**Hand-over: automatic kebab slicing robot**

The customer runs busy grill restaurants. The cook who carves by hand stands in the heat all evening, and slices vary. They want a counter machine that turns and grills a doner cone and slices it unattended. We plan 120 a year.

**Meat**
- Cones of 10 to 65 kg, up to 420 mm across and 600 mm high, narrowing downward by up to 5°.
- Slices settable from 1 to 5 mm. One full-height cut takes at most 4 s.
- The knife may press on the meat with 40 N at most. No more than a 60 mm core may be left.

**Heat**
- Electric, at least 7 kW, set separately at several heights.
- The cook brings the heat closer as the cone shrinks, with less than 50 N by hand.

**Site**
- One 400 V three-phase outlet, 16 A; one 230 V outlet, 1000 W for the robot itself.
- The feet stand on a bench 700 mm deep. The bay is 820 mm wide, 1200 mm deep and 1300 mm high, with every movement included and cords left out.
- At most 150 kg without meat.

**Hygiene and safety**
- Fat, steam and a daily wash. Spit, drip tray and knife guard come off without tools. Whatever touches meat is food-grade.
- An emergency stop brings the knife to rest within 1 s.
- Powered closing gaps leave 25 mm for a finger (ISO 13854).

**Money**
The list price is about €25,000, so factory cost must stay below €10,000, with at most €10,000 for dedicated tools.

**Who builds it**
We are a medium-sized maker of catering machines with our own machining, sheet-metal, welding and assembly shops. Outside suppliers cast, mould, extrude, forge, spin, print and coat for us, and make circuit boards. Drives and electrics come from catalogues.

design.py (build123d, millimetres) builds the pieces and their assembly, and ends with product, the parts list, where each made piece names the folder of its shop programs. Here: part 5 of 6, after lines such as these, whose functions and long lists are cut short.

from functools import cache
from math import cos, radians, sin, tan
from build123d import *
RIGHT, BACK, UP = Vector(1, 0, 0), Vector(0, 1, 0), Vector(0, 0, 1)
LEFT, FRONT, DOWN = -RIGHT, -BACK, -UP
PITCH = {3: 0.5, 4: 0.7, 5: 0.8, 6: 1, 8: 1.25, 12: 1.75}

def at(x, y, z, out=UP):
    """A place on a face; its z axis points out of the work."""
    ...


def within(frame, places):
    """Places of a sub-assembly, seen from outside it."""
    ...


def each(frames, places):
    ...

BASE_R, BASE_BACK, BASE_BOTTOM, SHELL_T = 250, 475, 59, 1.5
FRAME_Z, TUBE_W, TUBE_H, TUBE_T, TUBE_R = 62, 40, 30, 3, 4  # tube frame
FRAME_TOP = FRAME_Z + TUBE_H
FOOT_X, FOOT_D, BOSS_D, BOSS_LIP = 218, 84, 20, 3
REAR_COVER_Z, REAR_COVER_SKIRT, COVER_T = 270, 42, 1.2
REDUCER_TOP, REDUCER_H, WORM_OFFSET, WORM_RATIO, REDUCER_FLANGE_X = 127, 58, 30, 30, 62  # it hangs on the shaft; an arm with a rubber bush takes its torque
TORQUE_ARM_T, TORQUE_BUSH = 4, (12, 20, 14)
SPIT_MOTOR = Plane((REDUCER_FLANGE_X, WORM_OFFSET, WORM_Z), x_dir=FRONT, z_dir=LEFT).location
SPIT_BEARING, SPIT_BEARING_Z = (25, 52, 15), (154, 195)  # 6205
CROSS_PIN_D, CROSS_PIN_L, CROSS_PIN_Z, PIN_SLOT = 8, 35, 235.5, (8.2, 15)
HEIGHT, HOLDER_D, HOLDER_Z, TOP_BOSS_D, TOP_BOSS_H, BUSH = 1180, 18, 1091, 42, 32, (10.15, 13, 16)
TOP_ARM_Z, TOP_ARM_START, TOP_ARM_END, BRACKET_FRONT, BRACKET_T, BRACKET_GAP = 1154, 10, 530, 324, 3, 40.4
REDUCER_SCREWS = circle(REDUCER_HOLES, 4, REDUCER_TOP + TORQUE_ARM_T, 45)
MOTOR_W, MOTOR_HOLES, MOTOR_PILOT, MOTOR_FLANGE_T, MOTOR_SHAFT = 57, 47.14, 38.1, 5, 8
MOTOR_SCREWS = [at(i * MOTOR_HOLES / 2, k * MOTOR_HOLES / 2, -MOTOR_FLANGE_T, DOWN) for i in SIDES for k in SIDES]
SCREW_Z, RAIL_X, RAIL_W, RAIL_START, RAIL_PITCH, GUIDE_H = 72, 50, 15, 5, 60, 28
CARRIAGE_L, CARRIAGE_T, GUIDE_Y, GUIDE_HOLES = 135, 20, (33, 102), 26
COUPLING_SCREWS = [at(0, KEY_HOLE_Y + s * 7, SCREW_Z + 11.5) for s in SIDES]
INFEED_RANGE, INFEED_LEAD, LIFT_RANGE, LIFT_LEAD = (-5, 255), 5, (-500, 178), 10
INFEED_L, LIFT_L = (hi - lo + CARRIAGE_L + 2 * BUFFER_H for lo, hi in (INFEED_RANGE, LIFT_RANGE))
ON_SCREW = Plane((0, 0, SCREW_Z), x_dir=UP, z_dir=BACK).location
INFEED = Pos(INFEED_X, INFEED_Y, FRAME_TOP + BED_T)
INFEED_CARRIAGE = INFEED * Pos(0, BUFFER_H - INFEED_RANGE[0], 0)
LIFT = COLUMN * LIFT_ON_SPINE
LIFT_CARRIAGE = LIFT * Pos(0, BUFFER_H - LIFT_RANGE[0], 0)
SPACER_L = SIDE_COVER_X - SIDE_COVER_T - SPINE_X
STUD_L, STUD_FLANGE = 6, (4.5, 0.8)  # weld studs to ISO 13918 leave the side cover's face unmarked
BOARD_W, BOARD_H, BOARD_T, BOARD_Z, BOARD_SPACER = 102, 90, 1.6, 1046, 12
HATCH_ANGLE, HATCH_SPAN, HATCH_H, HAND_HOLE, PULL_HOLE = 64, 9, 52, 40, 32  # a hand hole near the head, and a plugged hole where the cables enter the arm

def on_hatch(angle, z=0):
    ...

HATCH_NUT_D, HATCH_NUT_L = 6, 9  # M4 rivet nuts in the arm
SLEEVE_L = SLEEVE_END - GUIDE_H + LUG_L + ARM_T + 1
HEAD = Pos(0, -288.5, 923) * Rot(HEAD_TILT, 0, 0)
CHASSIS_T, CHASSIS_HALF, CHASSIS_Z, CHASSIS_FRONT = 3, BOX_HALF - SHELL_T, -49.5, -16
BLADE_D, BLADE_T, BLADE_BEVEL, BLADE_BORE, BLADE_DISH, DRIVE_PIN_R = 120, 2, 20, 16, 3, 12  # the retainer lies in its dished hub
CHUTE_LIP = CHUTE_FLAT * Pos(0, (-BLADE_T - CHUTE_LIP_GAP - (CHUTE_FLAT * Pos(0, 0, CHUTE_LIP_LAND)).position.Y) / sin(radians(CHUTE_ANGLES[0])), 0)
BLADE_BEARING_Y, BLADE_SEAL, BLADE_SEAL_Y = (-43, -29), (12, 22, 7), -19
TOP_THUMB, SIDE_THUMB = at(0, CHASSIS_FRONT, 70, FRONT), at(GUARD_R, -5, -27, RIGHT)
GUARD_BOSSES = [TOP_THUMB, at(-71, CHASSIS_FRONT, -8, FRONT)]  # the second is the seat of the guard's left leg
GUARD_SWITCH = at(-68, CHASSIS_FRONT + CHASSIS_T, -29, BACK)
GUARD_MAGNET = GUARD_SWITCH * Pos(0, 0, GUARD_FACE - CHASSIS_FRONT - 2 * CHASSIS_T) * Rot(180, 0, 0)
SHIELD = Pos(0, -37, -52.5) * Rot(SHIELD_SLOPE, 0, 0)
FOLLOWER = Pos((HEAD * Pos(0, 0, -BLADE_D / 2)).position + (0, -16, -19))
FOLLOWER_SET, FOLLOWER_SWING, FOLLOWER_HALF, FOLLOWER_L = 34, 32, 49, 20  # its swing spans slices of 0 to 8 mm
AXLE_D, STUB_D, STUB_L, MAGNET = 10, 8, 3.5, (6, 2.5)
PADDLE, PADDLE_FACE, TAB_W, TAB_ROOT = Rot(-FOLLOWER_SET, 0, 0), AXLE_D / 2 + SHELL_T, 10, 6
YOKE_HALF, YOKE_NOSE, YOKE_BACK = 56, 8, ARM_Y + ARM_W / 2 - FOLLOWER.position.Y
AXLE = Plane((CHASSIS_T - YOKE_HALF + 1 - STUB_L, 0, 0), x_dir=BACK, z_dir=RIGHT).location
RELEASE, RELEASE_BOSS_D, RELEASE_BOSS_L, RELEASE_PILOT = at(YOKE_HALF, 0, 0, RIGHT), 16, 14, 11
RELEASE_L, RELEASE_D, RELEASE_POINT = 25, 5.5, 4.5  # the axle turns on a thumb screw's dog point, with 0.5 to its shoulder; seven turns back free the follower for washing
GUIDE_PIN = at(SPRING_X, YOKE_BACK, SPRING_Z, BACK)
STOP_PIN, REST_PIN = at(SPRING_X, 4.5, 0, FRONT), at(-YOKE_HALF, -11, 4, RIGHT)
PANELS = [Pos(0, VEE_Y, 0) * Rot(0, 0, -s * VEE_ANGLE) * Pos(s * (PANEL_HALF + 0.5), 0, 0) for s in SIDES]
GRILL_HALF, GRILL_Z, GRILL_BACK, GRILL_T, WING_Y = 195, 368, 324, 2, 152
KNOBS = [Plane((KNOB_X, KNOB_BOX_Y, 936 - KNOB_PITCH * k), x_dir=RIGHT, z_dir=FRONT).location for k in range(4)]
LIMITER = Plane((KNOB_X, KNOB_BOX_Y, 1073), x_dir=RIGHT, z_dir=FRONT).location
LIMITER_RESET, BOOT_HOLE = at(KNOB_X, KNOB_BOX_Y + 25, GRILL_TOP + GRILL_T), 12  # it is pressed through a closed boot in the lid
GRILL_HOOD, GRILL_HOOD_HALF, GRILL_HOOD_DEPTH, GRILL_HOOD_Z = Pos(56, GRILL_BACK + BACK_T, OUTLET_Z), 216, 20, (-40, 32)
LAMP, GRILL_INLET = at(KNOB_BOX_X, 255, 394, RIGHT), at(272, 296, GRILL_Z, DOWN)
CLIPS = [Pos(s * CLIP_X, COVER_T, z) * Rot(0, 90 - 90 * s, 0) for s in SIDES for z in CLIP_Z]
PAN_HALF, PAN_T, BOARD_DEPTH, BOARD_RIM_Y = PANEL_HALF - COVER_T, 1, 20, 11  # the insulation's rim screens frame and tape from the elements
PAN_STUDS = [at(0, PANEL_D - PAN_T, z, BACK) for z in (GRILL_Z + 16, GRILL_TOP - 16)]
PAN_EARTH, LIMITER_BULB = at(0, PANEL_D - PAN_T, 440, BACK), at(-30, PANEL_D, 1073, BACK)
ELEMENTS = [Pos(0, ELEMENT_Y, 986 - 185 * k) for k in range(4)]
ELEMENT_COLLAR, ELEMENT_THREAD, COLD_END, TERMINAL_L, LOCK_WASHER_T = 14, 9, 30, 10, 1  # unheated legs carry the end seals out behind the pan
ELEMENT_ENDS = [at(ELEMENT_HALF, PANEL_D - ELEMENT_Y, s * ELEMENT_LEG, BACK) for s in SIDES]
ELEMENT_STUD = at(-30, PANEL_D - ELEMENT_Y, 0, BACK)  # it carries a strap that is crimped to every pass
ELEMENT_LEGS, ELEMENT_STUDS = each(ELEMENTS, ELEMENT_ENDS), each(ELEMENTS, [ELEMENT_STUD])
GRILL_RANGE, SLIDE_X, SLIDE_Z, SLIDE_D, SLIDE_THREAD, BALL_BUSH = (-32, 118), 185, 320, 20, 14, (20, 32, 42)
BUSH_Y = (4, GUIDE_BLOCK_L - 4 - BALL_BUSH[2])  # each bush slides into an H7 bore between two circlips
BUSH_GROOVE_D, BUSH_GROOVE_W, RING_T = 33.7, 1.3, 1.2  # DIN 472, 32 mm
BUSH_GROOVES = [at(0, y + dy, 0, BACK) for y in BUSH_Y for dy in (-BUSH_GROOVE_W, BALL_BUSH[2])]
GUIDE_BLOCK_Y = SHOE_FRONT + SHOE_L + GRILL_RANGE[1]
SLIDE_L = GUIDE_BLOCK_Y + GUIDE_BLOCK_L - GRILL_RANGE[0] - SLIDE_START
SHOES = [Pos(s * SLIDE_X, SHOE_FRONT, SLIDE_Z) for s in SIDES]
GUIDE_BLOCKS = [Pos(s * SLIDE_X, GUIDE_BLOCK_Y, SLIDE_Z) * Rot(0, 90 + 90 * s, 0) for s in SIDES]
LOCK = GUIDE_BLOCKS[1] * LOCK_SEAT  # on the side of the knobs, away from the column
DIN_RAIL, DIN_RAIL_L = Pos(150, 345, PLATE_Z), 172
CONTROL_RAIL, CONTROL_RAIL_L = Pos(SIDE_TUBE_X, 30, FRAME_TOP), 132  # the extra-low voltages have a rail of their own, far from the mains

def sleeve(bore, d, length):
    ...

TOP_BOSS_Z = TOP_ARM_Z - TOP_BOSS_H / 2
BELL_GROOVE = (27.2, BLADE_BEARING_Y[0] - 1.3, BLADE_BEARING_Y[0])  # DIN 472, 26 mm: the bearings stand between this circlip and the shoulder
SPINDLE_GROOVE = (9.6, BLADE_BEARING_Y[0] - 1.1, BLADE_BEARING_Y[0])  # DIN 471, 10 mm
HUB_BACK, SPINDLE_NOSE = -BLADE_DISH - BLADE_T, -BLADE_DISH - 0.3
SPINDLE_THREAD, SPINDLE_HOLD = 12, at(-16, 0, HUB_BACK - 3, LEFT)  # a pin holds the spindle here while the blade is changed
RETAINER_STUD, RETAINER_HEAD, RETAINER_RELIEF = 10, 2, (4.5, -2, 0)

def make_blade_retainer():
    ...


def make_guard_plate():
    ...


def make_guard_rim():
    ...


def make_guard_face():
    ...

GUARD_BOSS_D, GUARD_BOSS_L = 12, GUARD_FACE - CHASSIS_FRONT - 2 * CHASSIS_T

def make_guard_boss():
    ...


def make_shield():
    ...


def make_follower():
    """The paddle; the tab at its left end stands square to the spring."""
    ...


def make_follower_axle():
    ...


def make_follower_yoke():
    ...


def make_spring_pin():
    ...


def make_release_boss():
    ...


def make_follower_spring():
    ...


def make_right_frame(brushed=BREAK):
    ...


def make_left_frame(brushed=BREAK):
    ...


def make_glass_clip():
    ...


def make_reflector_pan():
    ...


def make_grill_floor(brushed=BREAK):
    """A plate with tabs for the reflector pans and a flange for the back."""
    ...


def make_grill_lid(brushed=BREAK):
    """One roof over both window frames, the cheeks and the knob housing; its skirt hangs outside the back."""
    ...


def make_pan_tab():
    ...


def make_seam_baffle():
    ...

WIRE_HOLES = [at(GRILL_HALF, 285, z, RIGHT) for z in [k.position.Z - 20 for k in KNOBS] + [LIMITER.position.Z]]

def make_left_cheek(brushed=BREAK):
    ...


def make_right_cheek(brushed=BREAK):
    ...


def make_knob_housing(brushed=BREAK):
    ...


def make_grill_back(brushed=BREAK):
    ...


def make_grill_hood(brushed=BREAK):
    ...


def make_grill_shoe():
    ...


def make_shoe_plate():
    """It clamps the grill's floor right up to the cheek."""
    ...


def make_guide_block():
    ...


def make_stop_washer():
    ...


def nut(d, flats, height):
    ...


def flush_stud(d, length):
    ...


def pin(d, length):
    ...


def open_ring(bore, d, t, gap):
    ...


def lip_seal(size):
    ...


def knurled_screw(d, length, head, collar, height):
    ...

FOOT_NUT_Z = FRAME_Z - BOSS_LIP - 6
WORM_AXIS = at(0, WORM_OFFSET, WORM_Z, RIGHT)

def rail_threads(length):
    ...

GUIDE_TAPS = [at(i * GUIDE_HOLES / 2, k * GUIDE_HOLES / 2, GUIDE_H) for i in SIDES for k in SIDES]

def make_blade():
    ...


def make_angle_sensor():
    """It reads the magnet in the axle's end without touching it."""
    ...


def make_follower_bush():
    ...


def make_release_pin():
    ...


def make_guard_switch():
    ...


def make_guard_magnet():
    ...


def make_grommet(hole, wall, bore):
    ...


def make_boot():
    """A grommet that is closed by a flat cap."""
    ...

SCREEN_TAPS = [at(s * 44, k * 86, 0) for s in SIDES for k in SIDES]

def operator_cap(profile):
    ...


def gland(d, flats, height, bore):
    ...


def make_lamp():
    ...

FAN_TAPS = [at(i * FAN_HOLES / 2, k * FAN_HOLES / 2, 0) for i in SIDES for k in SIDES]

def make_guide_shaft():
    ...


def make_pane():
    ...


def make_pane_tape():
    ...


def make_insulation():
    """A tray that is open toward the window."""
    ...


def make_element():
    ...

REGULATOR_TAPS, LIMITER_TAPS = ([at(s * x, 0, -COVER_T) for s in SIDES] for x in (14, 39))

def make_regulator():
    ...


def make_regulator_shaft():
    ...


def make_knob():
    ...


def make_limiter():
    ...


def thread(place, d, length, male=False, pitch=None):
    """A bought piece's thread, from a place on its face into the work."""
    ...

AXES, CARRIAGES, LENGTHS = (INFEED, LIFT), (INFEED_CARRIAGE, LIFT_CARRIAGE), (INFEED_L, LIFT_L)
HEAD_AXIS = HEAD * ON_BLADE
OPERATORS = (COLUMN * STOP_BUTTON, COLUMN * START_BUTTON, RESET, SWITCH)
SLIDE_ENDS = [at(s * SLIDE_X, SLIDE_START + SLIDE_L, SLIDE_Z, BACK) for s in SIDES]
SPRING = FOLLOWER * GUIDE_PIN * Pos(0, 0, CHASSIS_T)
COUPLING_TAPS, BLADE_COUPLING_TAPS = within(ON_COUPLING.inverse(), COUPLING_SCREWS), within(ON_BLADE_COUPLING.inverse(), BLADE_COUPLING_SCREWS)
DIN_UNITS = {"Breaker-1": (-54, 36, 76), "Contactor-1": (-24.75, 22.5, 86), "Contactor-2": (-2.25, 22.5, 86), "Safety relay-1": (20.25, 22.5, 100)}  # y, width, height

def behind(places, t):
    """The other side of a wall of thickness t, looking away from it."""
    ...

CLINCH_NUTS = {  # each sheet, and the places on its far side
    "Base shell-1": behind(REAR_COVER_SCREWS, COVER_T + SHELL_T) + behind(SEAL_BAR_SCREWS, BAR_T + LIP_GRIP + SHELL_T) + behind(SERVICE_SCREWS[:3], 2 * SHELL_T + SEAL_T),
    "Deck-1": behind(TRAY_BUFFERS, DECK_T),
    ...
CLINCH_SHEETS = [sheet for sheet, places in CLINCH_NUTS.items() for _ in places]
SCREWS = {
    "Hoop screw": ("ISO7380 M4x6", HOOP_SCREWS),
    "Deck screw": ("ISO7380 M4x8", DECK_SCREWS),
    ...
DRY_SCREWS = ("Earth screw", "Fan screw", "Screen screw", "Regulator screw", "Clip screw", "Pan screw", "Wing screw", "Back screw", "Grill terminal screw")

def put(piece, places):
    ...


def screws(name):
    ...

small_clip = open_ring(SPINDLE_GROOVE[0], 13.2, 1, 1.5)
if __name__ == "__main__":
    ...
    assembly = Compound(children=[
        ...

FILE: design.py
        HEAD_AXIS * Pos(0, 0, SPINDLE_GROOVE[2] - 1) * small_clip,  # Spindle clip-1
        HEAD_AXIS * Pos(0, 0, BELL_GROOVE[2] - RING_T) * open_ring(21.6, BELL_GROOVE[0], RING_T, 5),  # Housing circlip-1
        HEAD_AXIS * Pos(0, 0, BLADE_SEAL_Y) * lip_seal(BLADE_SEAL),  # Blade seal-1
        HEAD_AXIS * Pos(DRIVE_PIN_R, 0, SPINDLE_NOSE - 6) * pin(3, 6),  # Blade pin-1
        HEAD_AXIS * make_blade(),  # Blade-1
        HEAD_AXIS * Pos(0, 0, -BLADE_DISH) * make_blade_retainer(),  # Blade retainer-1
        HEAD * make_guard_plate(),  # Guard plate-1
        HEAD * make_guard_rim(),  # Guard rim-1
        HEAD * make_guard_face(),  # Guard face-1
        *put(make_guard_boss(), each(within(HEAD, GUARD_BOSSES), [Pos(0, 0, -CHASSIS_T - GUARD_BOSS_L)])),  # Guard boss
        HEAD * GUARD_SWITCH * make_guard_switch(),  # Guard switch-1
        *put(nut(12, 15, 3), [HEAD * GUARD_SWITCH, *behind([HEAD * GUARD_SWITCH], CHASSIS_T)]),  # Guard switch nut
        HEAD * GUARD_MAGNET * make_guard_magnet(),  # Guard magnet-1
        HEAD * TOP_THUMB * knurled_screw(5, 12, 26, 8, 14),  # Top thumb screw-1
        HEAD * SIDE_THUMB * knurled_screw(4, 6, 15, 9, 22),  # Side thumb screw-1

        HEAD * SHIELD * make_shield(),  # Shield-1
        FOLLOWER * make_follower_yoke(),  # Follower yoke-1
        FOLLOWER * PADDLE * make_follower(),  # Follower-1
        FOLLOWER * AXLE * make_follower_axle(),  # Follower axle-1
        FOLLOWER * AXLE * operator_cap([(0, 0), (MAGNET[0], 0), MAGNET, (0, MAGNET[1])]),  # Sensor magnet-1
        FOLLOWER * at(-YOKE_HALF, 0, 0, RIGHT) * make_follower_bush(),  # Follower bush-1
        SPRING * make_follower_spring(),  # Follower spring-1
        FOLLOWER * STOP_PIN * pin(4, 20),  # Stop pin-1
        FOLLOWER * REST_PIN * pin(4, 16),  # Rest pin-1
        FOLLOWER * GUIDE_PIN * make_spring_pin(),  # Spring pin-1
        FOLLOWER * make_angle_sensor(),  # Angle sensor-1
        FOLLOWER * RELEASE * make_release_boss(),  # Release pin boss-1
        FOLLOWER * RELEASE * Pos(0, 0, RELEASE_BOSS_L) * make_release_pin(),  # Release pin-1

        make_grill_floor(),  # Grill floor-1
        make_grill_lid(),  # Grill lid-1
        *put(make_pan_tab(), PANELS),  # Pan tab
        make_seam_baffle(),  # Seam baffle-1
        LIMITER_RESET * make_boot(),  # Reset boot-1
        make_left_cheek(),  # Left cheek-1
        make_right_cheek(),  # Right cheek-1
        make_knob_housing(),  # Knob housing-1
        make_grill_back(),  # Grill back-1
        GRILL_HOOD * make_grill_hood(),  # Grill hood-1
        PANELS[0] * make_left_frame(),  # Left window frame-1
        PANELS[1] * make_right_frame(),  # Right window frame-1
        *put(make_pane(), PANELS),  # Pane
        *put(make_pane_tape(), PANELS),  # Pane tape
        *put(make_glass_clip(), each(PANELS, CLIPS)),  # Glass clip
        *put(make_reflector_pan(), PANELS),  # Reflector pan
        *put(flush_stud(4, 10), each(PANELS, PAN_STUDS)),  # Pan stud
        *put(flush_stud(4, 10), each(PANELS, [PAN_EARTH])),  # Earth stud
        *put(nut(4, 7, 3.2), each(each(PANELS, PAN_STUDS), [Pos(0, 0, PAN_T + GRILL_T)])),  # Pan nut
        *put(make_insulation(), PANELS),  # Insulation board
        *put(make_element(), each(PANELS, ELEMENTS)),  # Heating element
        *put(sleeve(10.5, 18, LOCK_WASHER_T), each(PANELS, ELEMENT_LEGS)),  # Element washer
        *put(nut(10, 14, 4), each(each(PANELS, ELEMENT_LEGS), [Pos(0, 0, LOCK_WASHER_T)])),  # Element nut
        *put(nut(4, 7, 3.2), each(PANELS, ELEMENT_STUDS)),  # Strap nut
        *put(make_regulator(), KNOBS),  # Regulator
        *put(make_regulator_shaft(), KNOBS),  # Regulator shaft
        *put(make_knob(), KNOBS),  # Knob
        LIMITER * make_limiter(),  # Temperature limiter-1
        LAMP * make_lamp(),  # Pilot lamp-1
        *put(nut(12, 15, 3), behind([LAMP], COVER_T)),  # Pilot lamp nut
        GRILL_INLET * gland(25, 28, 26, 13),  # Grill gland-1
        *put(nut(25, 30, 5), behind([GRILL_INLET], GRILL_T)),  # Grill gland nut
        *put(make_grommet(20, GRILL_T, 16), WIRE_HOLES),  # Wire grommet
        *put(make_grill_shoe(), SHOES),  # Grill shoe
        *put(make_shoe_plate(), SHOES),  # Shoe plate
        *put(make_guide_shaft(), [end * Pos(0, 0, -SLIDE_L) for end in SLIDE_ENDS]),  # Guide shaft
        *put(make_stop_washer(), SLIDE_ENDS),  # Stop washer
        *put(make_guide_block(), GUIDE_BLOCKS),  # Guide block
        *put(sleeve(SLIDE_D + 0.04, BALL_BUSH[1] - 0.01, BALL_BUSH[2]), each(GUIDE_BLOCKS, [at(0, y, 0, BACK) for y in BUSH_Y])),  # Ball bush
        *put(open_ring(27.5, BUSH_GROOVE_D, RING_T, 6), each(each(GUIDE_BLOCKS, BUSH_GROOVES), [Pos(0, 0, (BUSH_GROOVE_W - RING_T) / 2)])),  # Bush circlip
        LOCK * Pos(0, 0, 25) * knurled_screw(6, 25, 24, 7, 13),  # Grill lock screw-1

        *screws("Hoop screw"),  # Hoop screw
        *screws("Deck screw"),  # Deck screw
        *screws("Service panel screw"),  # Service panel screw
        *screws("Rear cover screw"),  # Rear cover screw
        *screws("Bottom screw"),  # Bottom screw
        *screws("Rear panel screw"),  # Rear panel screw
        *screws("Fan screw"),  # Fan screw
        *screws("Plate screw"),  # Plate screw
        *screws("Base unit screw"),  # Base unit screw
        *screws("Earth screw"),  # Earth screw
        *screws("Reducer screw"),  # Reducer screw
        *screws("Shaft end screw"),  # Shaft end screw
        *screws("Torque arm bolt"),  # Torque arm bolt
        *screws("Housing screw"),  # Housing screw
        *screws("Seal cap screw"),  # Seal cap screw
        *screws("Cross pin screw"),  # Cross pin screw
        *screws("Top arm bolt"),  # Top arm bolt
        *screws("Motor screw"),  # Motor screw
        *screws("Bed screw"),  # Bed screw
        *screws("Infeed block screw"),  # Infeed block screw
        *screws("Lift block screw"),  # Lift block screw
        *screws("Infeed rail screw"),  # Infeed rail screw
        *screws("Lift rail screw"),  # Lift rail screw
        *screws("Lift bed screw"),  # Lift bed screw
        *screws("Seal bar screw"),  # Seal bar screw
        *screws("Chain plate screw"),  # Chain plate screw
        *screws("Chain end screw"),  # Chain end screw
        *screws("Switch screw"),  # Switch screw
        *screws("Retainer screw"),  # Retainer screw
        *screws("Coupling screw"),  # Coupling screw
        *screws("Blade coupling screw"),  # Blade coupling screw
        *screws("Carriage screw"),  # Carriage screw
        *screws("Bracket screw"),  # Bracket screw
        *screws("Ball nut screw"),  # Ball nut screw
        *screws("Column bolt"),  # Column bolt
        *screws("Front screw"),  # Front screw
        *screws("Door screw"),  # Door screw
        *screws("Side cover screw"),  # Side cover screw
        *screws("Screen screw"),  # Screen screw
        *screws("Board screw"),  # Board screw
        *screws("Column unit screw"),  # Column unit screw
        *screws("Lug screw"),  # Lug screw
        *screws("Hatch screw"),  # Hatch screw
        *screws("Chute lip screw"),  # Chute lip screw
        *screws("Spindle housing screw"),  # Spindle housing screw
        *screws("Head screw"),  # Head screw
        *screws("Sensor screw"),  # Sensor screw
        *screws("Clip screw"),  # Clip screw
        *screws("Pan screw"),  # Pan screw
        *screws("Wing screw"),  # Wing screw
        *screws("Back screw"),  # Back screw
        *screws("Regulator screw"),  # Regulator screw
        *screws("Grill terminal screw"),  # Grill terminal screw
        *screws("Shoe screw"),  # Shoe screw
        *screws("Shoe set screw"),  # Shoe set screw
        *screws("Guide block screw"),  # Guide block screw
        *screws("Stop screw"),  # Stop screw
    ])

    STEEL, FREE_STEEL, ALUMINIUM = "stainless steel 304", "stainless steel 303", "aluminium 6061-T6"

    def made(material, finish, *names):
        return {name: {"folder": name.lower().replace(" ", "_"), "material": material, "finish": finish} for name in names}

    def bought(what, finish, material, grams, threads=None, **more):
        return {"bought": what, "finish": finish, "material": material, "grams": grams, **({"threads": threads} if threads else {}), **more}

    def some(name, *numbers):
        return [f"{name}-{n}" for n in numbers]

    def run(name, last, first=1):
        return some(name, *range(first, last + 1))

    def one(*names):
        return [f"{name}-1" for name in names]

    def every(*names):
        return [copy for name in names for copy in run(name, len(SCREWS[name][1]))]

    def way(place):
        return [round(v, 6) for v in Plane(place).z_dir]

    def step(copies, side=None, travel=60, **more):
        """A step of the order; side is a direction, or a place whose z axis gives it."""
        side = {} if side is None else {"from": way(side) if isinstance(side, Location) else list(side), "travel": travel}
        return {"put": [copies] if isinstance(copies, str) else copies, **side, **more}

    def led(copies, *moves):
        """A step whose way, from the place outward, has several straight moves."""
        return step(copies, path=[list(move) for move in moves])

    def along(name, places, first=1, travel=30, then=()):
        """Copies go in along their own axes; those that point the same way share a step."""
        ways = {}
        for n, place in enumerate(places, first):
            ways.setdefault(tuple(v + 0 for v in way(place)), []).append(f"{name}-{n}")
        return [led(copies, Vector(side) * travel, *then) if then else step(copies, side, travel) for side, copies in ways.items()]

    def drive(name, last=None, first=1, then=()):
        size, places = SCREWS[name]
        return along(name, places[first - 1:last], first, int(size.split("x")[1]) + 2, then)

    def group(name, steps, *moves):
        return [{"group": name, "steps": steps}, led("@" + name, *moves)]

    def nuts_of(*sheets):
        return [f"Clinch nut-{n}" for n, sheet in enumerate(CLINCH_SHEETS, 1) if sheet in sheets]

    def clinching(sheet):
        return [step(sheet), *along("Clinch nut", CLINCH_NUTS[sheet], CLINCH_SHEETS.index(sheet) + 1, 5)]

    def clinched(sheet, *moves):
        """A sheet gets its nuts on the press, and is then put in."""
        return group(sheet[:-2].lower(), clinching(sheet), *moves)

    def joined(how, host, *copies):
        return [[copy, host, how] for copy in copies]

    def bearing(kind, n):
        return [f"{kind} bearing inner ring-{n}", f"{kind} bearing outer ring-{n}"]

    def bearing_seats(kind, n, shaft, housing):
        return [[ring, seat, "press"] for ring, seat in zip(bearing(kind, n), (shaft, housing))]

    MALE_22, FEMALE_22 = [thread(Location(), 22, 12, True, 1.5)], [thread(Pos(0, 0, -SHELL_T), 22, 12, False, 1.5)]
    STEPPER = "closed-loop stepper motor NEMA 23, 2 N m, 48 V 4 A, with encoder"
    BRAKED = "closed-loop stepper motor NEMA 23, 2 N m, 48 V 4 A, with encoder and spring-applied brake 2 N m 24 V"
    BLDC = "brushless motor 57 mm, 48 V 150 W, 0.4 N m, 3500 rpm, with Hall encoder, IP65"
    REDUCER = f"worm gearbox reducer size 30, {WORM_RATIO}:1, 20 N m, hollow shaft 14"
    SCREEN = "touchscreen 4.3 inch with PLC and CANopen, 24 V 5 W"
    STOP, START, RESET_UNIT = "emergency stop button 22 mm, mushroom 40", "lit push button 22 mm, 24 V", "push button 22 mm, reset"
    FOOT, REGULATOR = "levelling foot M12, pad 84", "two-circuit energy regulator 400 V 13 A, 6 mm D-shaft"
    RAILS = [f"profile rail 15 x {length - 2 * RAIL_START}, tapped from below, with two blocks" for length in LENGTHS]
    BALL_SCREWS = [f"ball screw 16 x {lead}, ends machined, with flanged nut" for lead in (INFEED_LEAD, LIFT_LEAD)]
    NYLON, STAINLESS, HARD = "PA6", "stainless steel", "bearing steel 100Cr6"
    TORQUE_BUSH_UNIT, SMALL_CLIP = "rubber-bonded bush 8 x 20 x 14", "circlip DIN 471 10 x 1"

    pieces = {
        **made(STEEL, STAINLESS, "Front tube", "Middle tube", "Rear tube", "Short tube", "Long tube", "Hoop", "Foot boss", "Bridge", "Grill support", "Beam", "Beam plate", "Post", "Post cap",
               "Top arm bracket", "Base shell", "Deck ledge", "Service panel", "Deck", "Bottom cover", "Rear panel", "Rear cover", "Electrical plate", "Tray floor", "Tray rim", "Tray collar",
               "Reducer ring", "End washer", "Drive head", "Spit socket", "Spit flange", "Spit rod", "Spit tip", "Top arm", "Top boss", "Top holder", "Crush tube", "Bearing retainer",
               "Spine", "Column foot plate", "Column hood", "Torsion tube", "Column cap", "Column bottom", "Column front", "Column door", "Side cover",
               "Chain trough", "Infeed chain plate", "Lift chain bracket", "Seal bar", "Lip bar", "Plough", "Vent hood",
               "Arm", "Arm hatch", "Head seat", "Arm lug", "Arm rear cap", "Arm end cap", "Head chassis", "Head cover", "Guard plate", "Guard rim", "Guard face", "Guard boss", "Shield", "Follower yoke", "Follower",
               "Head front", "Slice chute", "Chute lip", "Follower axle", "Spring pin", "Release pin boss", "Spindle", "Blade retainer",
               "Grill floor", "Grill lid", "Pan tab", "Seam baffle", "Left cheek", "Right cheek", "Knob housing", "Grill back", "Grill hood", "Left window frame", "Right window frame", "Reflector pan", "Shoe plate", "Stop washer"),
        **made(STEEL, STAINLESS, "Follower spring"),
        **made(FREE_STEEL, STAINLESS, "Spit shaft", "Spit outer spacer", "Spit inner spacer", "Seal cap", "Blade outer spacer", "Blade inner spacer", "Glass clip"),
        **made(ALUMINIUM, "aluminium", "Spit housing", "Infeed bed", "Lift bed", "Infeed carriage", "Lift carriage", "Drive block", "Tail block", "Nut bracket", "Spindle housing", "Grill shoe", "Guide block"),
        **made("phosphor bronze", "bronze", "Top bush"),
        **made("FR4", "green plastic", "IO board"),
        **{name: {"bought": size + ", thread lock" * (name not in DRY_SCREWS), "finish": STAINLESS} for name, (size, _) in SCREWS.items()},
        # Pins are stainless, and the clinch nuts and studs are of the hardened kind for stainless sheet
        **{name: {"bought": size, "finish": STAINLESS} for name, size in {
            "Foot nut": "ISO4035 M12", "Earth nut": "ISO4032 M4", "Top arm nut": "ISO4032 M8", "Screw lock nut": "ISO4035 M12x1, thread lock", "Pan nut": "ISO4032 M4", "Stud nut": "ISO4032 M3, thread lock", "Strap nut": "ISO4032 M4",
            "Clinch nut": "CLINCH M4", "Pan stud": "STUD M4x10", "Earth stud": "STUD M4x10", "Spine stud": "STUD M3x8", "Cross pin": f"ISO2338 {CROSS_PIN_D}x{CROSS_PIN_L}", "Meat pin": "ISO2338 6x24", "Blade pin": "ISO2338 3x6",
            "Rest pin": "ISO2338 4x16", "Stop pin": "ISO2338 4x20"}.items()},
        **{f"{kind} bearing {ring} ring": {"bought": f"BEARING {size}"} for kind, size in (("Spit", 6205), ("Screw", 6001), ("Small", 6000)) for ring in ("inner", "outer")},
        "Hatch nut": bought("blind rivet nut M4, knurled, flush head", STAINLESS, STEEL, 1, [thread(Pos(0, 0, HATCH_NUT_L), 4, 5)]),
        "Rivet nut": bought("blind rivet nut M6, knurled, flush head", STAINLESS, STEEL, 4, [thread(Pos(0, 0, 8), 6, 8)]),
        "Chain end": bought("end bracket of a drag chain 28 x 20, R55", "black plastic", NYLON, 6),
        "Weld stud": bought("capacitor-discharge weld stud M3 x 6", STAINLESS, STEEL, 0.4, [thread(Pos(0, 0, STUD_L), 3, STUD_L - STUD_FLANGE[1], True)]),
        "Cable grip": bought("split sealing block for two 7 mm cables, 60 long", "black rubber", "silicone", 10),
        "Cable sleeve": bought(f"polyamide tube 14 x 1, {SLEEVE_L:g} long", "white plastic", NYLON, 5),
        "Foot pad": bought(FOOT, "black plastic", NYLON, 110),
        "Foot stem": bought(FOOT, STAINLESS, STEEL, 60, [thread(Pos(0, 0, FRAME_TOP - 4), 12, FRAME_TOP - 4 - FOOT_NUT_Z, True)]),
        "Air filter": bought("filter mat in frame, 80 mm", "black plastic", NYLON, 25, [thread(t, 4, 10) for t in FAN_TAPS]),
        "Fan": bought("fan 80 mm, 24 V 2 W", "black plastic", NYLON, 80, [thread(t, 4, 25) for t in FAN_TAPS]),
        "Type plate": bought("self-adhesive rating label 96 x 76", "#e6e24a plastic", "PET", 4),
        "Buffer": bought("rubber buffer 15 x 8 with M4 stud", "black rubber", "rubber NBR", 4, [thread(Location(), 4, 6, True)]),
        "Supply 48 V": bought("enclosed power supply 230 V to 48 V, 750 W", "aluminium", ALUMINIUM, 1400),
        "Supply 24 V": bought("enclosed power supply 230 V to 24 V, 60 W", "aluminium", ALUMINIUM, 400),
        "Mains filter": bought("mains filter 250 V 6 A", "zinc steel", "steel DC01", 170),
        "Stepper driver": bought("closed-loop stepper driver 48 V 7 A, CANopen, quick-stop input", "black paint", ALUMINIUM, 280),
        "Blade driver": bought("brushless driver 48 V 10 A, CANopen, quick-stop input, brake chopper with resistor", "black paint", ALUMINIUM, 280),
        "Terminal strip": bought("terminal strip 450 V 32 A", "white plastic", "PBT-GF30 V0", 50),
        "DIN rail": bought(f"top-hat rail 35 x 7.5, {DIN_RAIL_L} long", "zinc steel", "galvanised steel DX51D", 55),
        "Control rail": bought(f"top-hat rail 35 x 7.5, {CONTROL_RAIL_L} long", "zinc steel", "galvanised steel DX51D", 42),
        "Breaker": bought("circuit breaker 2-pole 230 V 6 A, clip-on", "light grey plastic", "PA6 V0", 220),
        "Contactor": bought("contactor 2-pole 230 V 9 A with mirror contact, coil 24 V with diode, clip-on", "dark grey plastic", "PA6 V0", 180),
        "Safety relay": bought("safety relay 24 V, two channels, instant and delayed contacts, feedback loop, manual reset, clip-on", "yellow plastic", "PA6 V0", 190),
        "Mains terminals": bought("terminal blocks 4 mm2 for 230 V L, N and PE, with partition and end stop, clip-on", "grey plastic", "PA6 V0", 55),
        "Base terminals": bought("18 terminal blocks 2.5 mm2 for 48 V, 24 V and signals, four with fuses 5 x 20 up to 10 A, clip-on", "grey plastic", "PA6 V0", 180),
        "Main switch": bought("rotary main switch 22 mm, 230 V 16 A", "black plastic", "PA6 V0", 45, MALE_22),
        "Reset button": bought(RESET_UNIT, "#1c2748 plastic", NYLON, 20, MALE_22),
        "Reset button cap": bought(RESET_UNIT, "#1fa6a0 plastic", "PC", 4),
        "Emergency stop": bought(STOP, "#ecd51c plastic", NYLON, 35, MALE_22),
        "Emergency stop mushroom": bought(STOP, "#e01e1e plastic", NYLON, 15),
        "Start button": bought(START, "#14935a plastic", NYLON, 18, MALE_22),
        "Start button lens": bought(START, "#e4fff4 plastic", "PC", 2),
        "Stop contact block": bought("contact block for 22 mm operators, two NC contacts, positive opening to IEC 60947-5-1, 24 V 2 A", "dark grey plastic", "PA6 V0", 35, FEMALE_22),
        "Start contact block": bought("contact block for 22 mm operators, one NO contact and LED, 24 V", "dark grey plastic", "PA6 V0", 30, FEMALE_22),
        "Reset contact block": bought("contact block for 22 mm operators, one NO contact, 24 V", "dark grey plastic", "PA6 V0", 25, FEMALE_22),
        "Main switch block": bought("two-pole switch-disconnector to IEC 60947-3 for a 22 mm handle, 230 V 16 A, shrouded terminals", "dark grey plastic", "PA6 V0", 60, FEMALE_22),
        "Mains gland": bought("cable gland M16, nickel-plated, with cord grip", "chrome", "brass C360", 25, [thread(Location(), 16, 8, True, 1.5)]),
        "Mains gland nut": bought("gland lock nut M16", "chrome", "brass C360", 4, [thread(Pos(0, 0, 4), 16, 4, False, 1.5)]),
        "Grill gland": bought("cable gland M25, nickel-plated, with cord grip", "chrome", "brass C360", 60, [thread(Location(), 25, 8, True, 1.5)]),
        "Grill gland nut": bought("gland lock nut M25", "chrome", "brass C360", 10, [thread(Pos(0, 0, 5), 25, 5, False, 1.5)]),
        "Spit reducer": bought(REDUCER, "#2f5fa8 paint", "aluminium A380", 800,
                               [thread(s * Pos(0, 0, -TORQUE_ARM_T), 6, 14) for s in REDUCER_SCREWS]
                               + [thread(SPIT_MOTOR * s * Pos(0, 0, -MOTOR_FLANGE_T), 4, 10) for s in MOTOR_SCREWS]),
        "Spit reducer wheel": bought(REDUCER, "bronze", "phosphor bronze", 320),
        "Spit reducer worm": bought(REDUCER, "steel", "case-hardening steel 16MnCr5", 90),
        "Stepper motor": bought(STEPPER, "black paint", "steel DC01", 950),
        "Stepper rotor": bought(STEPPER, "steel", "steel C45", 350),
        "Lift motor": bought(BRAKED, "black paint", "steel DC01", 1400),
        "Lift rotor": bought(BRAKED, "steel", "steel C45", 420),
        "Blade motor": bought(BLDC, "black paint", "steel DC01", 650),
        "Blade rotor": bought(BLDC, "steel", "steel C45", 250),
        "Circlip": bought("circlip DIN 471 25 x 1.2", "blackened steel", "spring steel", 2, flexible=True),
        "Bush circlip": bought("circlip DIN 472 32 x 1.2, stainless", STAINLESS, "stainless spring steel 301", 2, flexible=True),
        "Housing circlip": bought("circlip DIN 472 26 x 1.2", "blackened steel", "spring steel", 1.5, flexible=True),
        "Spindle clip": bought(SMALL_CLIP, "blackened steel", "spring steel", 0.4, flexible=True),
        "Tail clip": bought(SMALL_CLIP, "blackened steel", "spring steel", 0.4, flexible=True),
        "Key": bought("parallel key DIN 6885 5 x 5 x 32", "steel", "steel C45", 6),
        "Spit seal": bought("shaft seal 25 x 35 x 7", "black rubber", "rubber FKM", 6),
        "Torque bush": bought(TORQUE_BUSH_UNIT, "black rubber", "rubber NBR", 3),
        "Torque bush sleeve": bought(TORQUE_BUSH_UNIT, "zinc steel", "steel C45", 7),
        "Deck gasket": bought("flat gasket 70 x 88 x 2.4", "black rubber", "silicone", 6),
        **{name: bought("self-adhesive gasket of closed-cell silicone foam 3 mm, cut to drawing", "black rubber", "foam", grams)
           for name, grams in (("Cover seal", 7), ("Deck seal", 22), ("Service seal", 14), ("Hatch seal", 2))},
        "Rear seal": bought("flat gasket 499 x 55 x 2.4, cut to drawing", "black rubber", "silicone", 65),
        "Blade seal": bought("shaft seal 12 x 22 x 7", "black rubber", "rubber FKM", 3),
        "Infeed rail": bought(RAILS[0], "steel", HARD, 580, rail_threads(INFEED_L)),
        "Lift rail": bought(RAILS[1], "steel", HARD, 1190, rail_threads(LIFT_L)),
        "Infeed rail block": bought(RAILS[0], "steel", HARD, 180, [thread(t, 4, 7) for t in GUIDE_TAPS]),
        "Lift rail block": bought(RAILS[1], "steel", HARD, 180, [thread(t, 4, 7) for t in GUIDE_TAPS]),
        "Infeed ball screw": bought(BALL_SCREWS[0], "steel", HARD, 620, [thread(Pos(0, 0, -16), 12, 10, True, 1)]),
        "Lift ball screw": bought(BALL_SCREWS[1], "steel", HARD, 1220, [thread(Pos(0, 0, -16), 12, 10, True, 1)]),
        "Infeed ball nut": bought(BALL_SCREWS[0], "steel", HARD, 200),
        "Lift ball nut": bought(BALL_SCREWS[1], "steel", HARD, 200),
        "Screw coupling": bought("jaw coupling 25 x 30, bores 8 and 10, 5 N m", "aluminium", ALUMINIUM, 32, [thread(t, 4, 6.5) for t in COUPLING_TAPS]),
        "Blade coupling": bought("jaw coupling 20 x 25, bores 8, 3 N m", "aluminium", ALUMINIUM, 17, [thread(t, 4, 5.5) for t in BLADE_COUPLING_TAPS]),
        "Limit switch": bought("inductive limit switch 24 V, 4 mm range on all metals", "#e8a020 plastic", "PBT-GF30", 25),
        "Cover spacer": bought(f"hexagon spacer M5 x {SPACER_L:g}, male and female", STAINLESS, FREE_STEEL, 37, [thread(Location(), 5, 10, True), thread(Pos(0, 0, SPACER_L), 5, 10)]),
        "Board spacer": bought("hexagon spacer M4 x 12, tapped through", "brass", "brass C360", 3, [thread(Pos(0, 0, BOARD_SPACER), 4, BOARD_SPACER)]),
        "Touchscreen": bought(SCREEN, "#9aa0b0 plastic", "PC-ABS V0", 330, [thread(t, 4, 7) for t in SCREEN_TAPS]),
        "Touchscreen overlay": bought(SCREEN, "#5f86b4 plastic", "PET", 8),
        "Touchscreen glass": bought(SCREEN, "#d6e6fa plastic", "glass", 12),
        "Earth washer": bought("serrated lock washer DIN 6798 M4", STAINLESS, STEEL, 0.2),
        "Element washer": bought("serrated lock washer DIN 6798 M10", STAINLESS, STEEL, 1),
        "Element nut": bought("panel nut M10 x 1, stainless", STAINLESS, STEEL, 3, [thread(Pos(0, 0, 4), 10, 4, False, 1)]),
        "Slot seal": bought("double lip strip 56 x 1.5, V section", "black rubber", "silicone", 52),
        **{name: bought("angled lip strip 37 x 1.5 with a 12 mm foot", "black rubber", "silicone", 71) for name in ("Arm slot lip", "Cover slot lip")},
        "Blanking plug": bought("push-in plug for an 18 mm hole", "black rubber", "silicone", 2),
        "Arm plug": bought(f"blind grommet for a {PULL_HOLE} mm hole", "black rubber", "silicone", 5),
        **{f"{device} socket": bought(f"panel socket M8, {poles}-pole, keyed, IP69K, with O-ring", STAINLESS, FREE_STEEL, 6, [thread(Location(), 8, 6, True, 0.5), thread(Pos(0, 0, 8), 8, 6, False, 1)])
           for device, poles in (("Sensor", 3), ("Switch", 4))},
        **{f"{device} plug": bought(f"angled plug M8, {poles}-pole, keyed, IP69K, moulded on its lead", "black plastic", "PBT-GF30", 6, [thread(Pos(0, 0, 8), 8, 5.5, True, 1)])
           for device, poles in (("Sensor", 3), ("Switch", 4))},
        "Socket nut": bought("panel nut M8 x 0.5", "chrome", "brass C360", 1, [thread(Pos(0, 0, 2.5), 8, 2.5, False, 0.5)]),
        "Motor grommet": bought("grommet for an 11 mm hole", "black rubber", "silicone", 1),
        "Head seal": bought("self-adhesive flat gasket 3 x 2.4, cut to drawing", "black rubber", "silicone", 2),
        "Wire grommet": bought("grommet for a 20 mm hole", "black rubber", "silicone", 2),
        "Reset boot": bought("closed push-button boot for a 12 mm hole, 200 C", "black rubber", "silicone", 1),
        "Blade": bought("circular kebab blade 120 x 16, dished, hardened and ground", STAINLESS, "stainless steel 420", 155),
        "Top thumb screw": bought("knurled thumb screw M5 x 12", STAINLESS, FREE_STEEL, 30, [thread(Location(), 5, 12, True)]),
        "Side thumb screw": bought("knurled thumb screw M4 x 6", STAINLESS, FREE_STEEL, 20, [thread(Location(), 4, 6, True)]),
        "Grill lock screw": bought("knurled thumb screw M6 x 25 with brass tip", STAINLESS, FREE_STEEL, 30, [thread(Location(), 6, 25, True)]),
        "Angle sensor": bought("touchless Hall angle sensor 5 V, IP69K", "black plastic", "PBT-GF30", 10),
        "Sensor magnet": bought("diametral magnet 6 x 2.5, nickel-plated", "chrome", "steel C45", 0.6),
        "Follower bush": bought("flanged plain bush 8 x 10 x 4, food grade", "white plastic", "acetal (POM)", 0.3),
        "Guard switch": bought("coded magnetic safety switch M12, two contacts, 24 V, IP69K", STAINLESS, FREE_STEEL, 22, [thread(Pos(0, 0, 3.5), 12, 28, True, 1)]),
        "Guard switch nut": bought("panel nut M12 x 1, stainless", STAINLESS, FREE_STEEL, 2, [thread(Pos(0, 0, 3), 12, 3, False, 1)]),
        "Guard magnet": bought("coded magnet with M4 stud, thread lock", STAINLESS, FREE_STEEL, 4, [thread(Location(), 4, CHASSIS_T, True)]),
        "Release pin": bought(f"knurled thumb screw M8 x {RELEASE_L} with dog point and nylon locking patch", STAINLESS, FREE_STEEL, 31, [thread(Location(), 8, RELEASE_L - RELEASE_POINT, True)]),
        "Pane": bought("glass-ceramic pane 772 x 134 x 4, tinted", "clear", "glass", 1050),
        "Pane tape": bought("silica-fibre oven-door tape, 1000 C", "black fabric", "felt", 20),
        "Insulation board": bought("moulded microporous insulation 20 mm, 1000 C, with rim and hardened skin", "#1c1216 paint", "ceramic", 970),
        "Heating element": bought("tubular heating element 6.5 mm, 230 V 1000 W, sheath of alloy 601 for 1000 C, with cold ends and support strap",
                                  "#b3122a paint", STEEL, 240,
                                  [thread(end * Pos(0, 0, ELEMENT_THREAD - PAN_T), d, ELEMENT_THREAD, True, pitch) for end, d, pitch in zip([*ELEMENT_ENDS, ELEMENT_STUD], (10, 10, 4), (1, 1, PITCH[4]))]),
        "Regulator": bought(REGULATOR, "white plastic", "bakelite", 80, [thread(t, 4, 8) for t in REGULATOR_TAPS]),
        "Regulator shaft": bought(REGULATOR, "steel", "steel C45", 10),
        "Knob": bought("control knob 52 mm for a 6 mm D-shaft", "black plastic", "PA6-GF30", 26),
        "Temperature limiter": bought("three-pole capillary thermal cut-out 400 V 20 A, 220 C, with reset button", "white plastic", "bakelite", 110, [thread(t, 4, 7) for t in LIMITER_TAPS]),
        "Pilot lamp": bought("neon pilot lamp 230 V, M12", "black plastic", "PC V0", 6, [thread(Location(), 12, 12, True, 1)]),
        "Pilot lamp nut": bought("panel nut M12 x 1", "chrome", "brass C360", 2, [thread(Pos(0, 0, 3), 12, 3, False, 1)]),
        "Guide shaft": bought(f"linear shaft {SLIDE_D} h6 x {SLIDE_L}, hardened stainless X46Cr13, one end tapped M6", STAINLESS, "stainless steel 420", 705, [thread(Pos(0, 0, SLIDE_L), 6, SLIDE_THREAD)]),
        "Ball bush": bought("stainless linear ball bush LMS20UU, sealed at both ends, food-grade grease", STAINLESS, "stainless steel 420", 90),
    }
    pieces["Foot boss"]["threads"] = [thread(Pos(0, 0, TUBE_H), 12, TUBE_H + BOSS_LIP)]
    pieces["Release pin boss"]["threads"] = [thread(Pos(0, 0, RELEASE_BOSS_L), 8, RELEASE_BOSS_L + CHASSIS_T)]
    pieces["Follower spring"]["flexible"] = True
    pieces["Spindle"]["threads"] = [thread(Pos(0, 0, SPINDLE_NOSE), 6, SPINDLE_THREAD)]
    pieces["Blade retainer"]["threads"] = [thread(Pos(0, 0, RETAINER_RELIEF[1]), 6, RETAINER_STUD + RETAINER_RELIEF[1], True)]

    def turning(n, axis, rotor):
        return [f"{axis} ball screw-1", rotor, f"Screw coupling-{n}", f"Screw lock nut-{n}", f"Tail clip-{n}", f"Small bearing inner ring-{n}", *run("Screw bearing inner ring", 2 * n, 2 * n - 1),
                *run("Coupling screw", 2 * n, 2 * n - 1)]

    def riding(n, axis):
        return [*one(f"{axis} carriage", f"{axis} ball nut"), f"Nut bracket-{n}", *run(f"{axis} rail block", 4), *run("Carriage screw", 16 * n, 16 * n - 15),
                *run("Bracket screw", 4 * n, 4 * n - 3), *run("Ball nut screw", 4 * n, 4 * n - 3),
                f"Chain end-{n + 1}", *run("Chain plate screw", 2 * n, 2 * n - 1), *run("Chain end screw", 2 * n + 2, 2 * n + 1)]

    bodies = {
        "frame": one("Middle tube"),
        "spit": [*one("Spit shaft", "Spit reducer wheel", "Spit inner spacer", "Circlip", "Key", "End washer", "Shaft end screw", "Drive head", "Cross pin", "Cross pin screw", "Spit socket", "Spit flange", "Spit rod", "Spit tip"),
                 *run("Spit bearing inner ring", 2), *run("Meat pin", 2)],
        "spit worm": one("Spit reducer worm", "Stepper rotor"),
        "top holder": one("Top holder", "Top bush"),
        "infeed screw": turning(1, "Infeed", "Stepper rotor-2"),
        "column": [*riding(1, "Infeed"), *one("Spine", "Column foot plate", "Column cap", "Column bottom", "Column front", "Column door", "Side cover", "Column hood", "Touchscreen", "Touchscreen overlay",
                                              "Touchscreen glass", "Emergency stop", "Emergency stop mushroom", "Start button", "Start button lens", "IO board", "Lift motor", "Blade driver", "Terminal strip"),
                   "Stepper driver-3", "Drive block-2", "Tail block-2", "Bearing retainer-2", "Small bearing outer ring-2", "Earth screw-2", "Earth washer-2", "Earth nut-2", *some("Screw bearing outer ring", 3, 4),
                   *one("Cable grip", "Infeed chain plate", "Torsion tube", "Lift bed", "Arm slot lip", "Cover slot lip"), "Chain end-4", *nuts_of("Column bottom-1", "Column cap-1"),
                   *run("Lip bar", 2), *run("Spine stud", 8), *run("Weld stud", 6), *run("Stud nut", 14), *run("Rivet nut", 14, 7),
                   *run("Lift rail", 2), *run("Cover spacer", 7), *run("Board spacer", 3), *one("Stop contact block", "Start contact block"), *some("Limit switch", 3, 4), *some("Buffer", 9, 10),
                   *run("Switch screw", 8, 5), *run("Retainer screw", 8, 5), *run("Motor screw", 12, 9),
                   *every("Column bolt", "Lift bed screw", "Lift block screw", "Lift rail screw", "Front screw", "Door screw", "Side cover screw", "Screen screw", "Board screw", "Column unit screw")],
        "lift screw": turning(2, "Lift", "Lift rotor-1"),
        "knife arm": [*riding(2, "Lift"), *one("Arm", "Head seat", "Cable sleeve", "Lift chain bracket", "Blanking plug", "Arm lug", "Arm rear cap", "Arm end cap", "Head chassis", "Head cover",
                                               "Head front", "Slice chute", "Head seal", "Motor grommet", "Spindle housing", "Housing circlip", "Blade motor", "Blade outer spacer",
                                               "Blade seal", "Guard plate", "Guard rim", "Guard face", "Guard switch", "Guard magnet", "Top thumb screw", "Side thumb screw", "Shield", "Follower yoke",
                                               "Follower spring", "Rest pin", "Spring pin", "Follower bush", "Angle sensor", "Release pin boss", "Chute lip",
                                               "Arm plug", "Arm hatch", "Hatch seal", "Sensor socket", "Switch socket", "Sensor plug", "Switch plug"),
                      *some("Small bearing outer ring", 3, 4), *run("Motor screw", 16, 13), *run("Hatch nut", 2), *run("Socket nut", 2), *run("Guard switch nut", 2), *run("Guard boss", 2), *run("Plough", 2),
                      *nuts_of("Slice chute-1"), *every("Lug screw", "Hatch screw", "Chute lip screw", "Spindle housing screw", "Head screw", "Sensor screw")],
        "blade": [*one("Blade", "Spindle", "Blade rotor", "Blade coupling", "Blade inner spacer", "Spindle clip", "Blade pin", "Blade retainer"), *some("Small bearing inner ring", 3, 4),
                  *every("Blade coupling screw")],
        "follower": one("Follower", "Follower axle", "Stop pin", "Sensor magnet"),
        "release pin": one("Release pin"),
        "grill": [*one("Grill floor", "Grill lid", "Seam baffle", "Left cheek", "Right cheek", "Knob housing", "Grill back", "Grill hood", "Left window frame", "Right window frame", "Temperature limiter", "Reset boot", "Pilot lamp",
                       "Pilot lamp nut", "Grill gland", "Grill gland nut"), "Terminal strip-2", "Earth screw-3", *run("Earth washer", 5, 3), *run("Earth nut", 5, 3),
                  *[copy for name, count in {"Pane": 2, "Pane tape": 2, "Glass clip": 12, "Reflector pan": 2, "Pan tab": 2, "Pan stud": 4, "Pan nut": 4, "Insulation board": 2, "Heating element": 8,
                                             "Element washer": 16, "Element nut": 16, "Strap nut": 8, "Earth stud": 2, "Regulator": 4, "Wire grommet": 5, "Grill shoe": 2, "Shoe plate": 2, "Guide shaft": 2, "Stop washer": 2}.items() for copy in run(name, count)],
                  *nuts_of(*one("Grill floor", "Grill back", "Left cheek", "Right cheek"), *run("Reflector pan", 2)),
                  *every("Clip screw", "Pan screw", "Wing screw", "Back screw", "Regulator screw", "Grill terminal screw", "Shoe screw", "Shoe set screw", "Stop screw")],
        "grill lock": one("Grill lock screw"),
        **{f"knob {n}": [f"Knob-{n}", f"Regulator shaft-{n}"] for n in range(1, 5)},
    }

    joins = [
        # TIG welds
        *joined("weld", "Middle tube-1", *run("Short tube", 2), *run("Long tube", 2), "Hoop-1", "Bridge-1", "Chain trough-1"),
        *joined("weld", "Front tube-1", *run("Short tube", 2), "Hoop-1", "Bridge-1", *some("Foot boss", 1, 2)),
        *joined("weld", "Rear tube-1", *run("Long tube", 2), "Hoop-1", "Post-1", "Chain trough-1", *some("Foot boss", 3, 4), *run("Grill support", 2)),
        *joined("weld", "Beam-1", *run("Grill support", 2), *run("Beam plate", 2), "Post-1"),
        *joined("weld", "Post cap-1", "Post-1", "Top arm bracket-1"),
        ["Deck ledge-1", "Base shell-1", "weld"],
        *joined("weld", "Tray floor-1", "Tray rim-1", "Tray collar-1"),
        *joined("weld", "Spit flange-1", "Spit socket-1", "Spit rod-1"),
        *joined("weld", "Spit rod-1", "Spit tip-1"),
        *joined("weld", "Top arm-1", "Top boss-1"),
        ["Torsion tube-1", "Column foot plate-1", "weld"], *[[f"Vent hood-{n}", f"Rear panel-{n}", "weld"] for n in (1, 2)],
        *joined("weld", "Spine-1", *one("Column cap", "Column bottom")), ["Column hood-1", "Column door-1", "weld"],
        *joined("weld", "Side cover-1", *run("Weld stud", 6)),
        *joined("weld", "Arm-1", *one("Arm lug", "Arm rear cap", "Head seat"), *run("Plough", 2)),
        *joined("weld", "Head seat-1", *one("Arm end cap", "Head chassis", "Follower yoke")),
        *joined("weld", "Head chassis-1", "Head front-1", "Slice chute-1"), ["Slice chute-1", "Head front-1", "weld"],
        *joined("weld", "Follower yoke-1", "Spring pin-1", "Release pin boss-1"), ["Follower-1", "Follower axle-1", "weld"],

        *joined("weld", "Guard face-1", "Guard rim-1", *run("Guard boss", 2)),
        *[j for end in one("Grill floor", "Grill lid") for j in joined("weld", end, *one("Left cheek", "Right cheek", "Knob housing", "Seam baffle"))],
        *joined("weld", "Grill lid-1", *run("Pan tab", 2)), ["Grill hood-1", "Grill back-1", "weld"],
        # Pressed in
        *[j for n in (1, 2) for j in bearing_seats("Spit", n, "Spit shaft-1", "Spit housing-1")],
        *[j for n, axis in enumerate(("Infeed", "Lift"), 1) for k in (2 * n - 1, 2 * n) for j in bearing_seats("Screw", k, f"{axis} ball screw-1", f"Drive block-{n}")],
        *[[f"Small bearing inner ring-{n}", f"{axis} ball screw-1", "press"] for n, axis in enumerate(("Infeed", "Lift"), 1)],
        *[j for n in (3, 4) for j in bearing_seats("Small", n, "Spindle-1", "Spindle housing-1")],
        ["Torque bush-1", "Reducer ring-1", "press"],
        ["Blanking plug-1", "Spindle housing-1", "press"],
        *[[f"Clinch nut-{n}", sheet, "press"] for n, sheet in enumerate(CLINCH_SHEETS, 1)],
        *[j for n, host in enumerate(one("Front tube", "Middle tube", "Rear tube"), 1) for j in joined("crimp", host, *run("Rivet nut", 2 * n, 2 * n - 1))],
        *joined("crimp", "Torsion tube-1", *run("Rivet nut", 14, 7)), *joined("crimp", "Arm-1", *run("Hatch nut", 2)),
        *joined("press", "Spine-1", *run("Spine stud", 8)),
        *joined("press", "Spit rod-1", *run("Meat pin", 2)),
        *joined("press", "Follower yoke-1", "Rest pin-1", "Follower bush-1"), ["Stop pin-1", "Follower axle-1", "press"],
        ["Spit seal-1", "Seal cap-1", "press"], ["Blade seal-1", "Spindle housing-1", "press"], ["Top bush-1", "Top holder-1", "press"], ["Blade pin-1", "Spindle-1", "press"],
        *[j for n in (1, 2) for j in joined("press", f"Reflector pan-{n}", f"Earth stud-{n}", *run("Pan stud", 2 * n, 2 * n - 1))],
        *[[f"Knob-{n}", f"Regulator shaft-{n}", "press"] for n in range(1, 5)],
        # Clips, and what lies in place
        *joined("snap", "DIN rail-1", *DIN_UNITS, "Mains terminals-1"), ["Base terminals-1", "Control rail-1", "snap"], ["Follower spring-1", "Spring pin-1", "snap"],
        ["Sensor magnet-1", "Follower axle-1", "glue"], ["Head seal-1", "Head front-1", "glue"], ["Hatch seal-1", "Arm hatch-1", "glue"],
        ["Type plate-1", "Service panel-1", "glue"], ["Cable grip-1", "Infeed carriage-1", "glue"], ["Cable sleeve-1", "Arm lug-1", "glue"],
        *[[f"Guide shaft-{n}", f"Grill shoe-{n}", "glue"] for n in (1, 2)],  # retaining compound for 175 C
        ["Drive head-1", "Spit shaft-1", "rests"], ["Spit socket-1", "Drive head-1", "rests"],
        ["Deck seal-1", "Deck-1", "glue"], ["Cover seal-1", "Rear cover-1", "glue"], ["Service seal-1", "Service panel-1", "glue"],
        *[["Tray floor-1", buffer, "rests"] for buffer in run("Buffer", 6)],
    ]

    def joint(name, kind, on, moves, place, **more):
        return {"name": name, "type": kind, "on": on, "moves": moves, "at": list(place.position), "axis": way(place), **more}

    joints = [
        joint("spit", "hinge", "frame", "spit", Pos(0, 0, SPIT_BEARING_Z[1])),
        joint("spit worm", "hinge", "frame", "spit worm", WORM_AXIS),
        joint("infeed", "slide", "frame", "column", INFEED_CARRIAGE * at(0, CARRIAGE_L / 2, GUIDE_H, BACK), range=list(INFEED_RANGE)),
        joint("infeed screw", "hinge", "frame", "infeed screw", INFEED * ON_SCREW),
        joint("lift", "slide", "column", "knife arm", LIFT_CARRIAGE * at(0, CARRIAGE_L / 2, GUIDE_H, BACK), range=list(LIFT_RANGE)),
        joint("lift screw", "hinge", "column", "lift screw", LIFT * ON_SCREW),
        joint("blade", "hinge", "knife arm", "blade", HEAD_AXIS * Pos(0, 0, BLADE_BEARING_Y[1])),
        joint("follower", "hinge", "knife arm", "follower", FOLLOWER * at(0, 0, 0, RIGHT), range=[0, FOLLOWER_SWING]),
        joint("release pin", "screw", "knife arm", "release pin", FOLLOWER * RELEASE, pitch=PITCH[8], range=[0, 17 * 360], comes_out=True),
        joint("top holder", "slide", "frame", "top holder", Pos(0, 0, TOP_ARM_Z), range=[0, TOP_BOSS_Z + TOP_BOSS_H - HOLDER_Z], comes_out=True),  # it is free to turn as well
        joint("grill lock", "screw", "frame", "grill lock", LOCK, pitch=PITCH[6], range=[0, 23 * 360], comes_out=True),
        joint("grill", "slide", "frame", "grill", at(0, GUIDE_BLOCK_Y, SLIDE_Z, BACK), range=list(GRILL_RANGE), after={"grill lock": 360}, holds_by=["Grill lock screw-1", "Guide shaft-2"]),
        *[joint(f"knob {n}", "hinge", "grill", f"knob {n}", knob, holds_by=[f"Regulator-{n}", f"Regulator shaft-{n}"]) for n, knob in enumerate(KNOBS, 1)],
    ]

    def screw_drive(n, axis, motor, out):
        """Ball screw, bearings, blocks and motor of one axis, built on the bench; out points from the motor to the tail."""
        return [
            step(one(f"{axis} ball screw", f"{axis} ball nut")),
            step(f"Nut bracket-{n}", out, 800), *drive("Ball nut screw", 4 * n, 4 * n - 3),
            step(f"Bearing retainer-{n}", -out), step(bearing("Screw", 2 * n - 1), -out), step(bearing("Screw", 2 * n), -out), step(f"Screw lock nut-{n}", -out),
            step(f"Drive block-{n}", -out), *drive("Retainer screw", 4 * n, 4 * n - 3),
            step(f"Screw coupling-{n}", -out), step(motor, -out), *drive("Motor screw", 4 * n + 4, 4 * n + 1), *along("Coupling screw", within(AXES[n - 1], COUPLING_SCREWS), 2 * n - 1, 40),
            step(f"Buffer-{2 * n + 5}", out, 10), step(bearing("Small", n), out), step(f"Tail clip-{n}", out), step(f"Tail block-{n}", out), step(f"Buffer-{2 * n + 6}", -out, 10),
        ]

    def heater(n, frame):
        """A window frame with its pane, and the reflector pan with four elements."""
        rear = Vector(way(PANELS[n - 1] * at(0, 0, 0, BACK)))
        pan = [*clinching(f"Reflector pan-{n}"), step([f"Earth stud-{n}", *run("Pan stud", 2 * n, 2 * n - 1)], -rear), step(f"Earth washer-{n + 3}", rear), step(f"Earth nut-{n + 3}", rear),
               step(f"Insulation board-{n}", -rear), step(run("Heating element", 4 * n, 4 * n - 3), -rear), *[step(run(name, 8 * n, 8 * n - 7), rear) for name in ("Element washer", "Element nut")],
               step(run("Strap nut", 4 * n, 4 * n - 3), rear)]
        pane = [step(f"Pane-{n}"), step(f"Pane tape-{n}", in_place="wound")]
        steps = [step(frame), *group(f"pane {n}", pane, rear * 60), step(run("Glass clip", 6 * n, 6 * n - 5), rear), *drive("Clip screw", 12 * n, 12 * n - 11),
                 *group(f"pan {n}", pan, rear * 60), *drive("Pan screw", 6 * n, 6 * n - 5)]
        return [*group(f"heater {n}", steps, -rear * 16, FRONT * 200), led(f"Pan nut-{2 * n - 1}", rear * 15, UP * 30, BACK * 200), led(f"Pan nut-{2 * n}", rear * 15, DOWN * 30, BACK * 200)]

    def guide(n, side):
        """From each end of the block: a circlip, the ball bush, a circlip."""
        front = [f"Bush circlip-{4 * n - 2}", f"Ball bush-{2 * n - 1}", f"Bush circlip-{4 * n - 3}"]
        rear = [f"Bush circlip-{4 * n - 1}", f"Ball bush-{2 * n}", f"Bush circlip-{4 * n}"]
        return group(f"guide {n}", [step(f"Guide block-{n}"), *[step(copy, FRONT) for copy in front], *[step(copy, BACK) for copy in rear]], side * 20)

    def operator(n, contacts, *parts):
        return [step(one(*parts), OPERATORS[n - 1], 30), led(one(contacts), Vector(way(OPERATORS[n - 1])) * -15, (BACK if n < 3 else UP) * 200)]

    MEAT, HEAD_UP, LIP_WAY, INWARD = (Vector(way(place)) for place in (HEAD_AXIS, HEAD, HEAD * CHUTE_LIP * at(0, 0, 0, BACK), on_hatch(0)))
    order = [
        # Frame
        step("Middle tube-1"), step(run("Short tube", 2), FRONT), step("Front tube-1", FRONT), step(run("Long tube", 2), BACK), step("Rear tube-1", BACK), step(run("Foot boss", 4), DOWN),
        step("Hoop-1", UP), step("Bridge-1", UP), step("Chain trough-1", UP), step(run("Grill support", 2), UP), step("Beam-1", UP), step("Beam plate-1", LEFT), step("Beam plate-2", RIGHT),
        step("Post-1", BACK), step("Post cap-1", UP), step("Top arm bracket-1", UP), step(run("Rivet nut", 6), UP, 20),
        # Spit drive
        step("Spit housing-1", UP), *drive("Housing screw"),
        *group("spit shaft", [step("Spit shaft-1"), step(bearing("Spit", 2), DOWN, 150), step("Spit inner spacer-1", DOWN, 150), step("Spit outer spacer-1", DOWN, 150),
                              step(bearing("Spit", 1), DOWN, 100), step("Circlip-1", DOWN, 100), step("Key-1", RIGHT)], UP * 180),
        *group("spit gear motor", [step(one("Spit reducer", "Spit reducer wheel", "Spit reducer worm")), step(one("Stepper motor", "Stepper rotor"), RIGHT), *drive("Motor screw", 4),
                                   *group("torque arm", [step("Reducer ring-1"), step(one("Torque bush", "Torque bush sleeve"), UP, 20)], UP * 20), *drive("Reducer screw")], DOWN * 100),
        step("End washer-1", DOWN), *drive("Shaft end screw"), *drive("Torque arm bolt"),
        # Infeed
        *group("infeed", [step("Infeed bed-1"), step([*run("Infeed rail", 2), *run("Infeed rail block", 4)], UP), *drive("Infeed rail screw"), step(some("Limit switch", 1, 2), UP), *drive("Switch screw", 4),
                          *group("infeed drive", screw_drive(1, "Infeed", some("Stepper motor", 2) + some("Stepper rotor", 2), BACK), UP * 120), *drive("Infeed block screw")], LEFT * 220),
        *drive("Bed screw"), step("Chain end-1", UP), *drive("Chain end screw", 2),
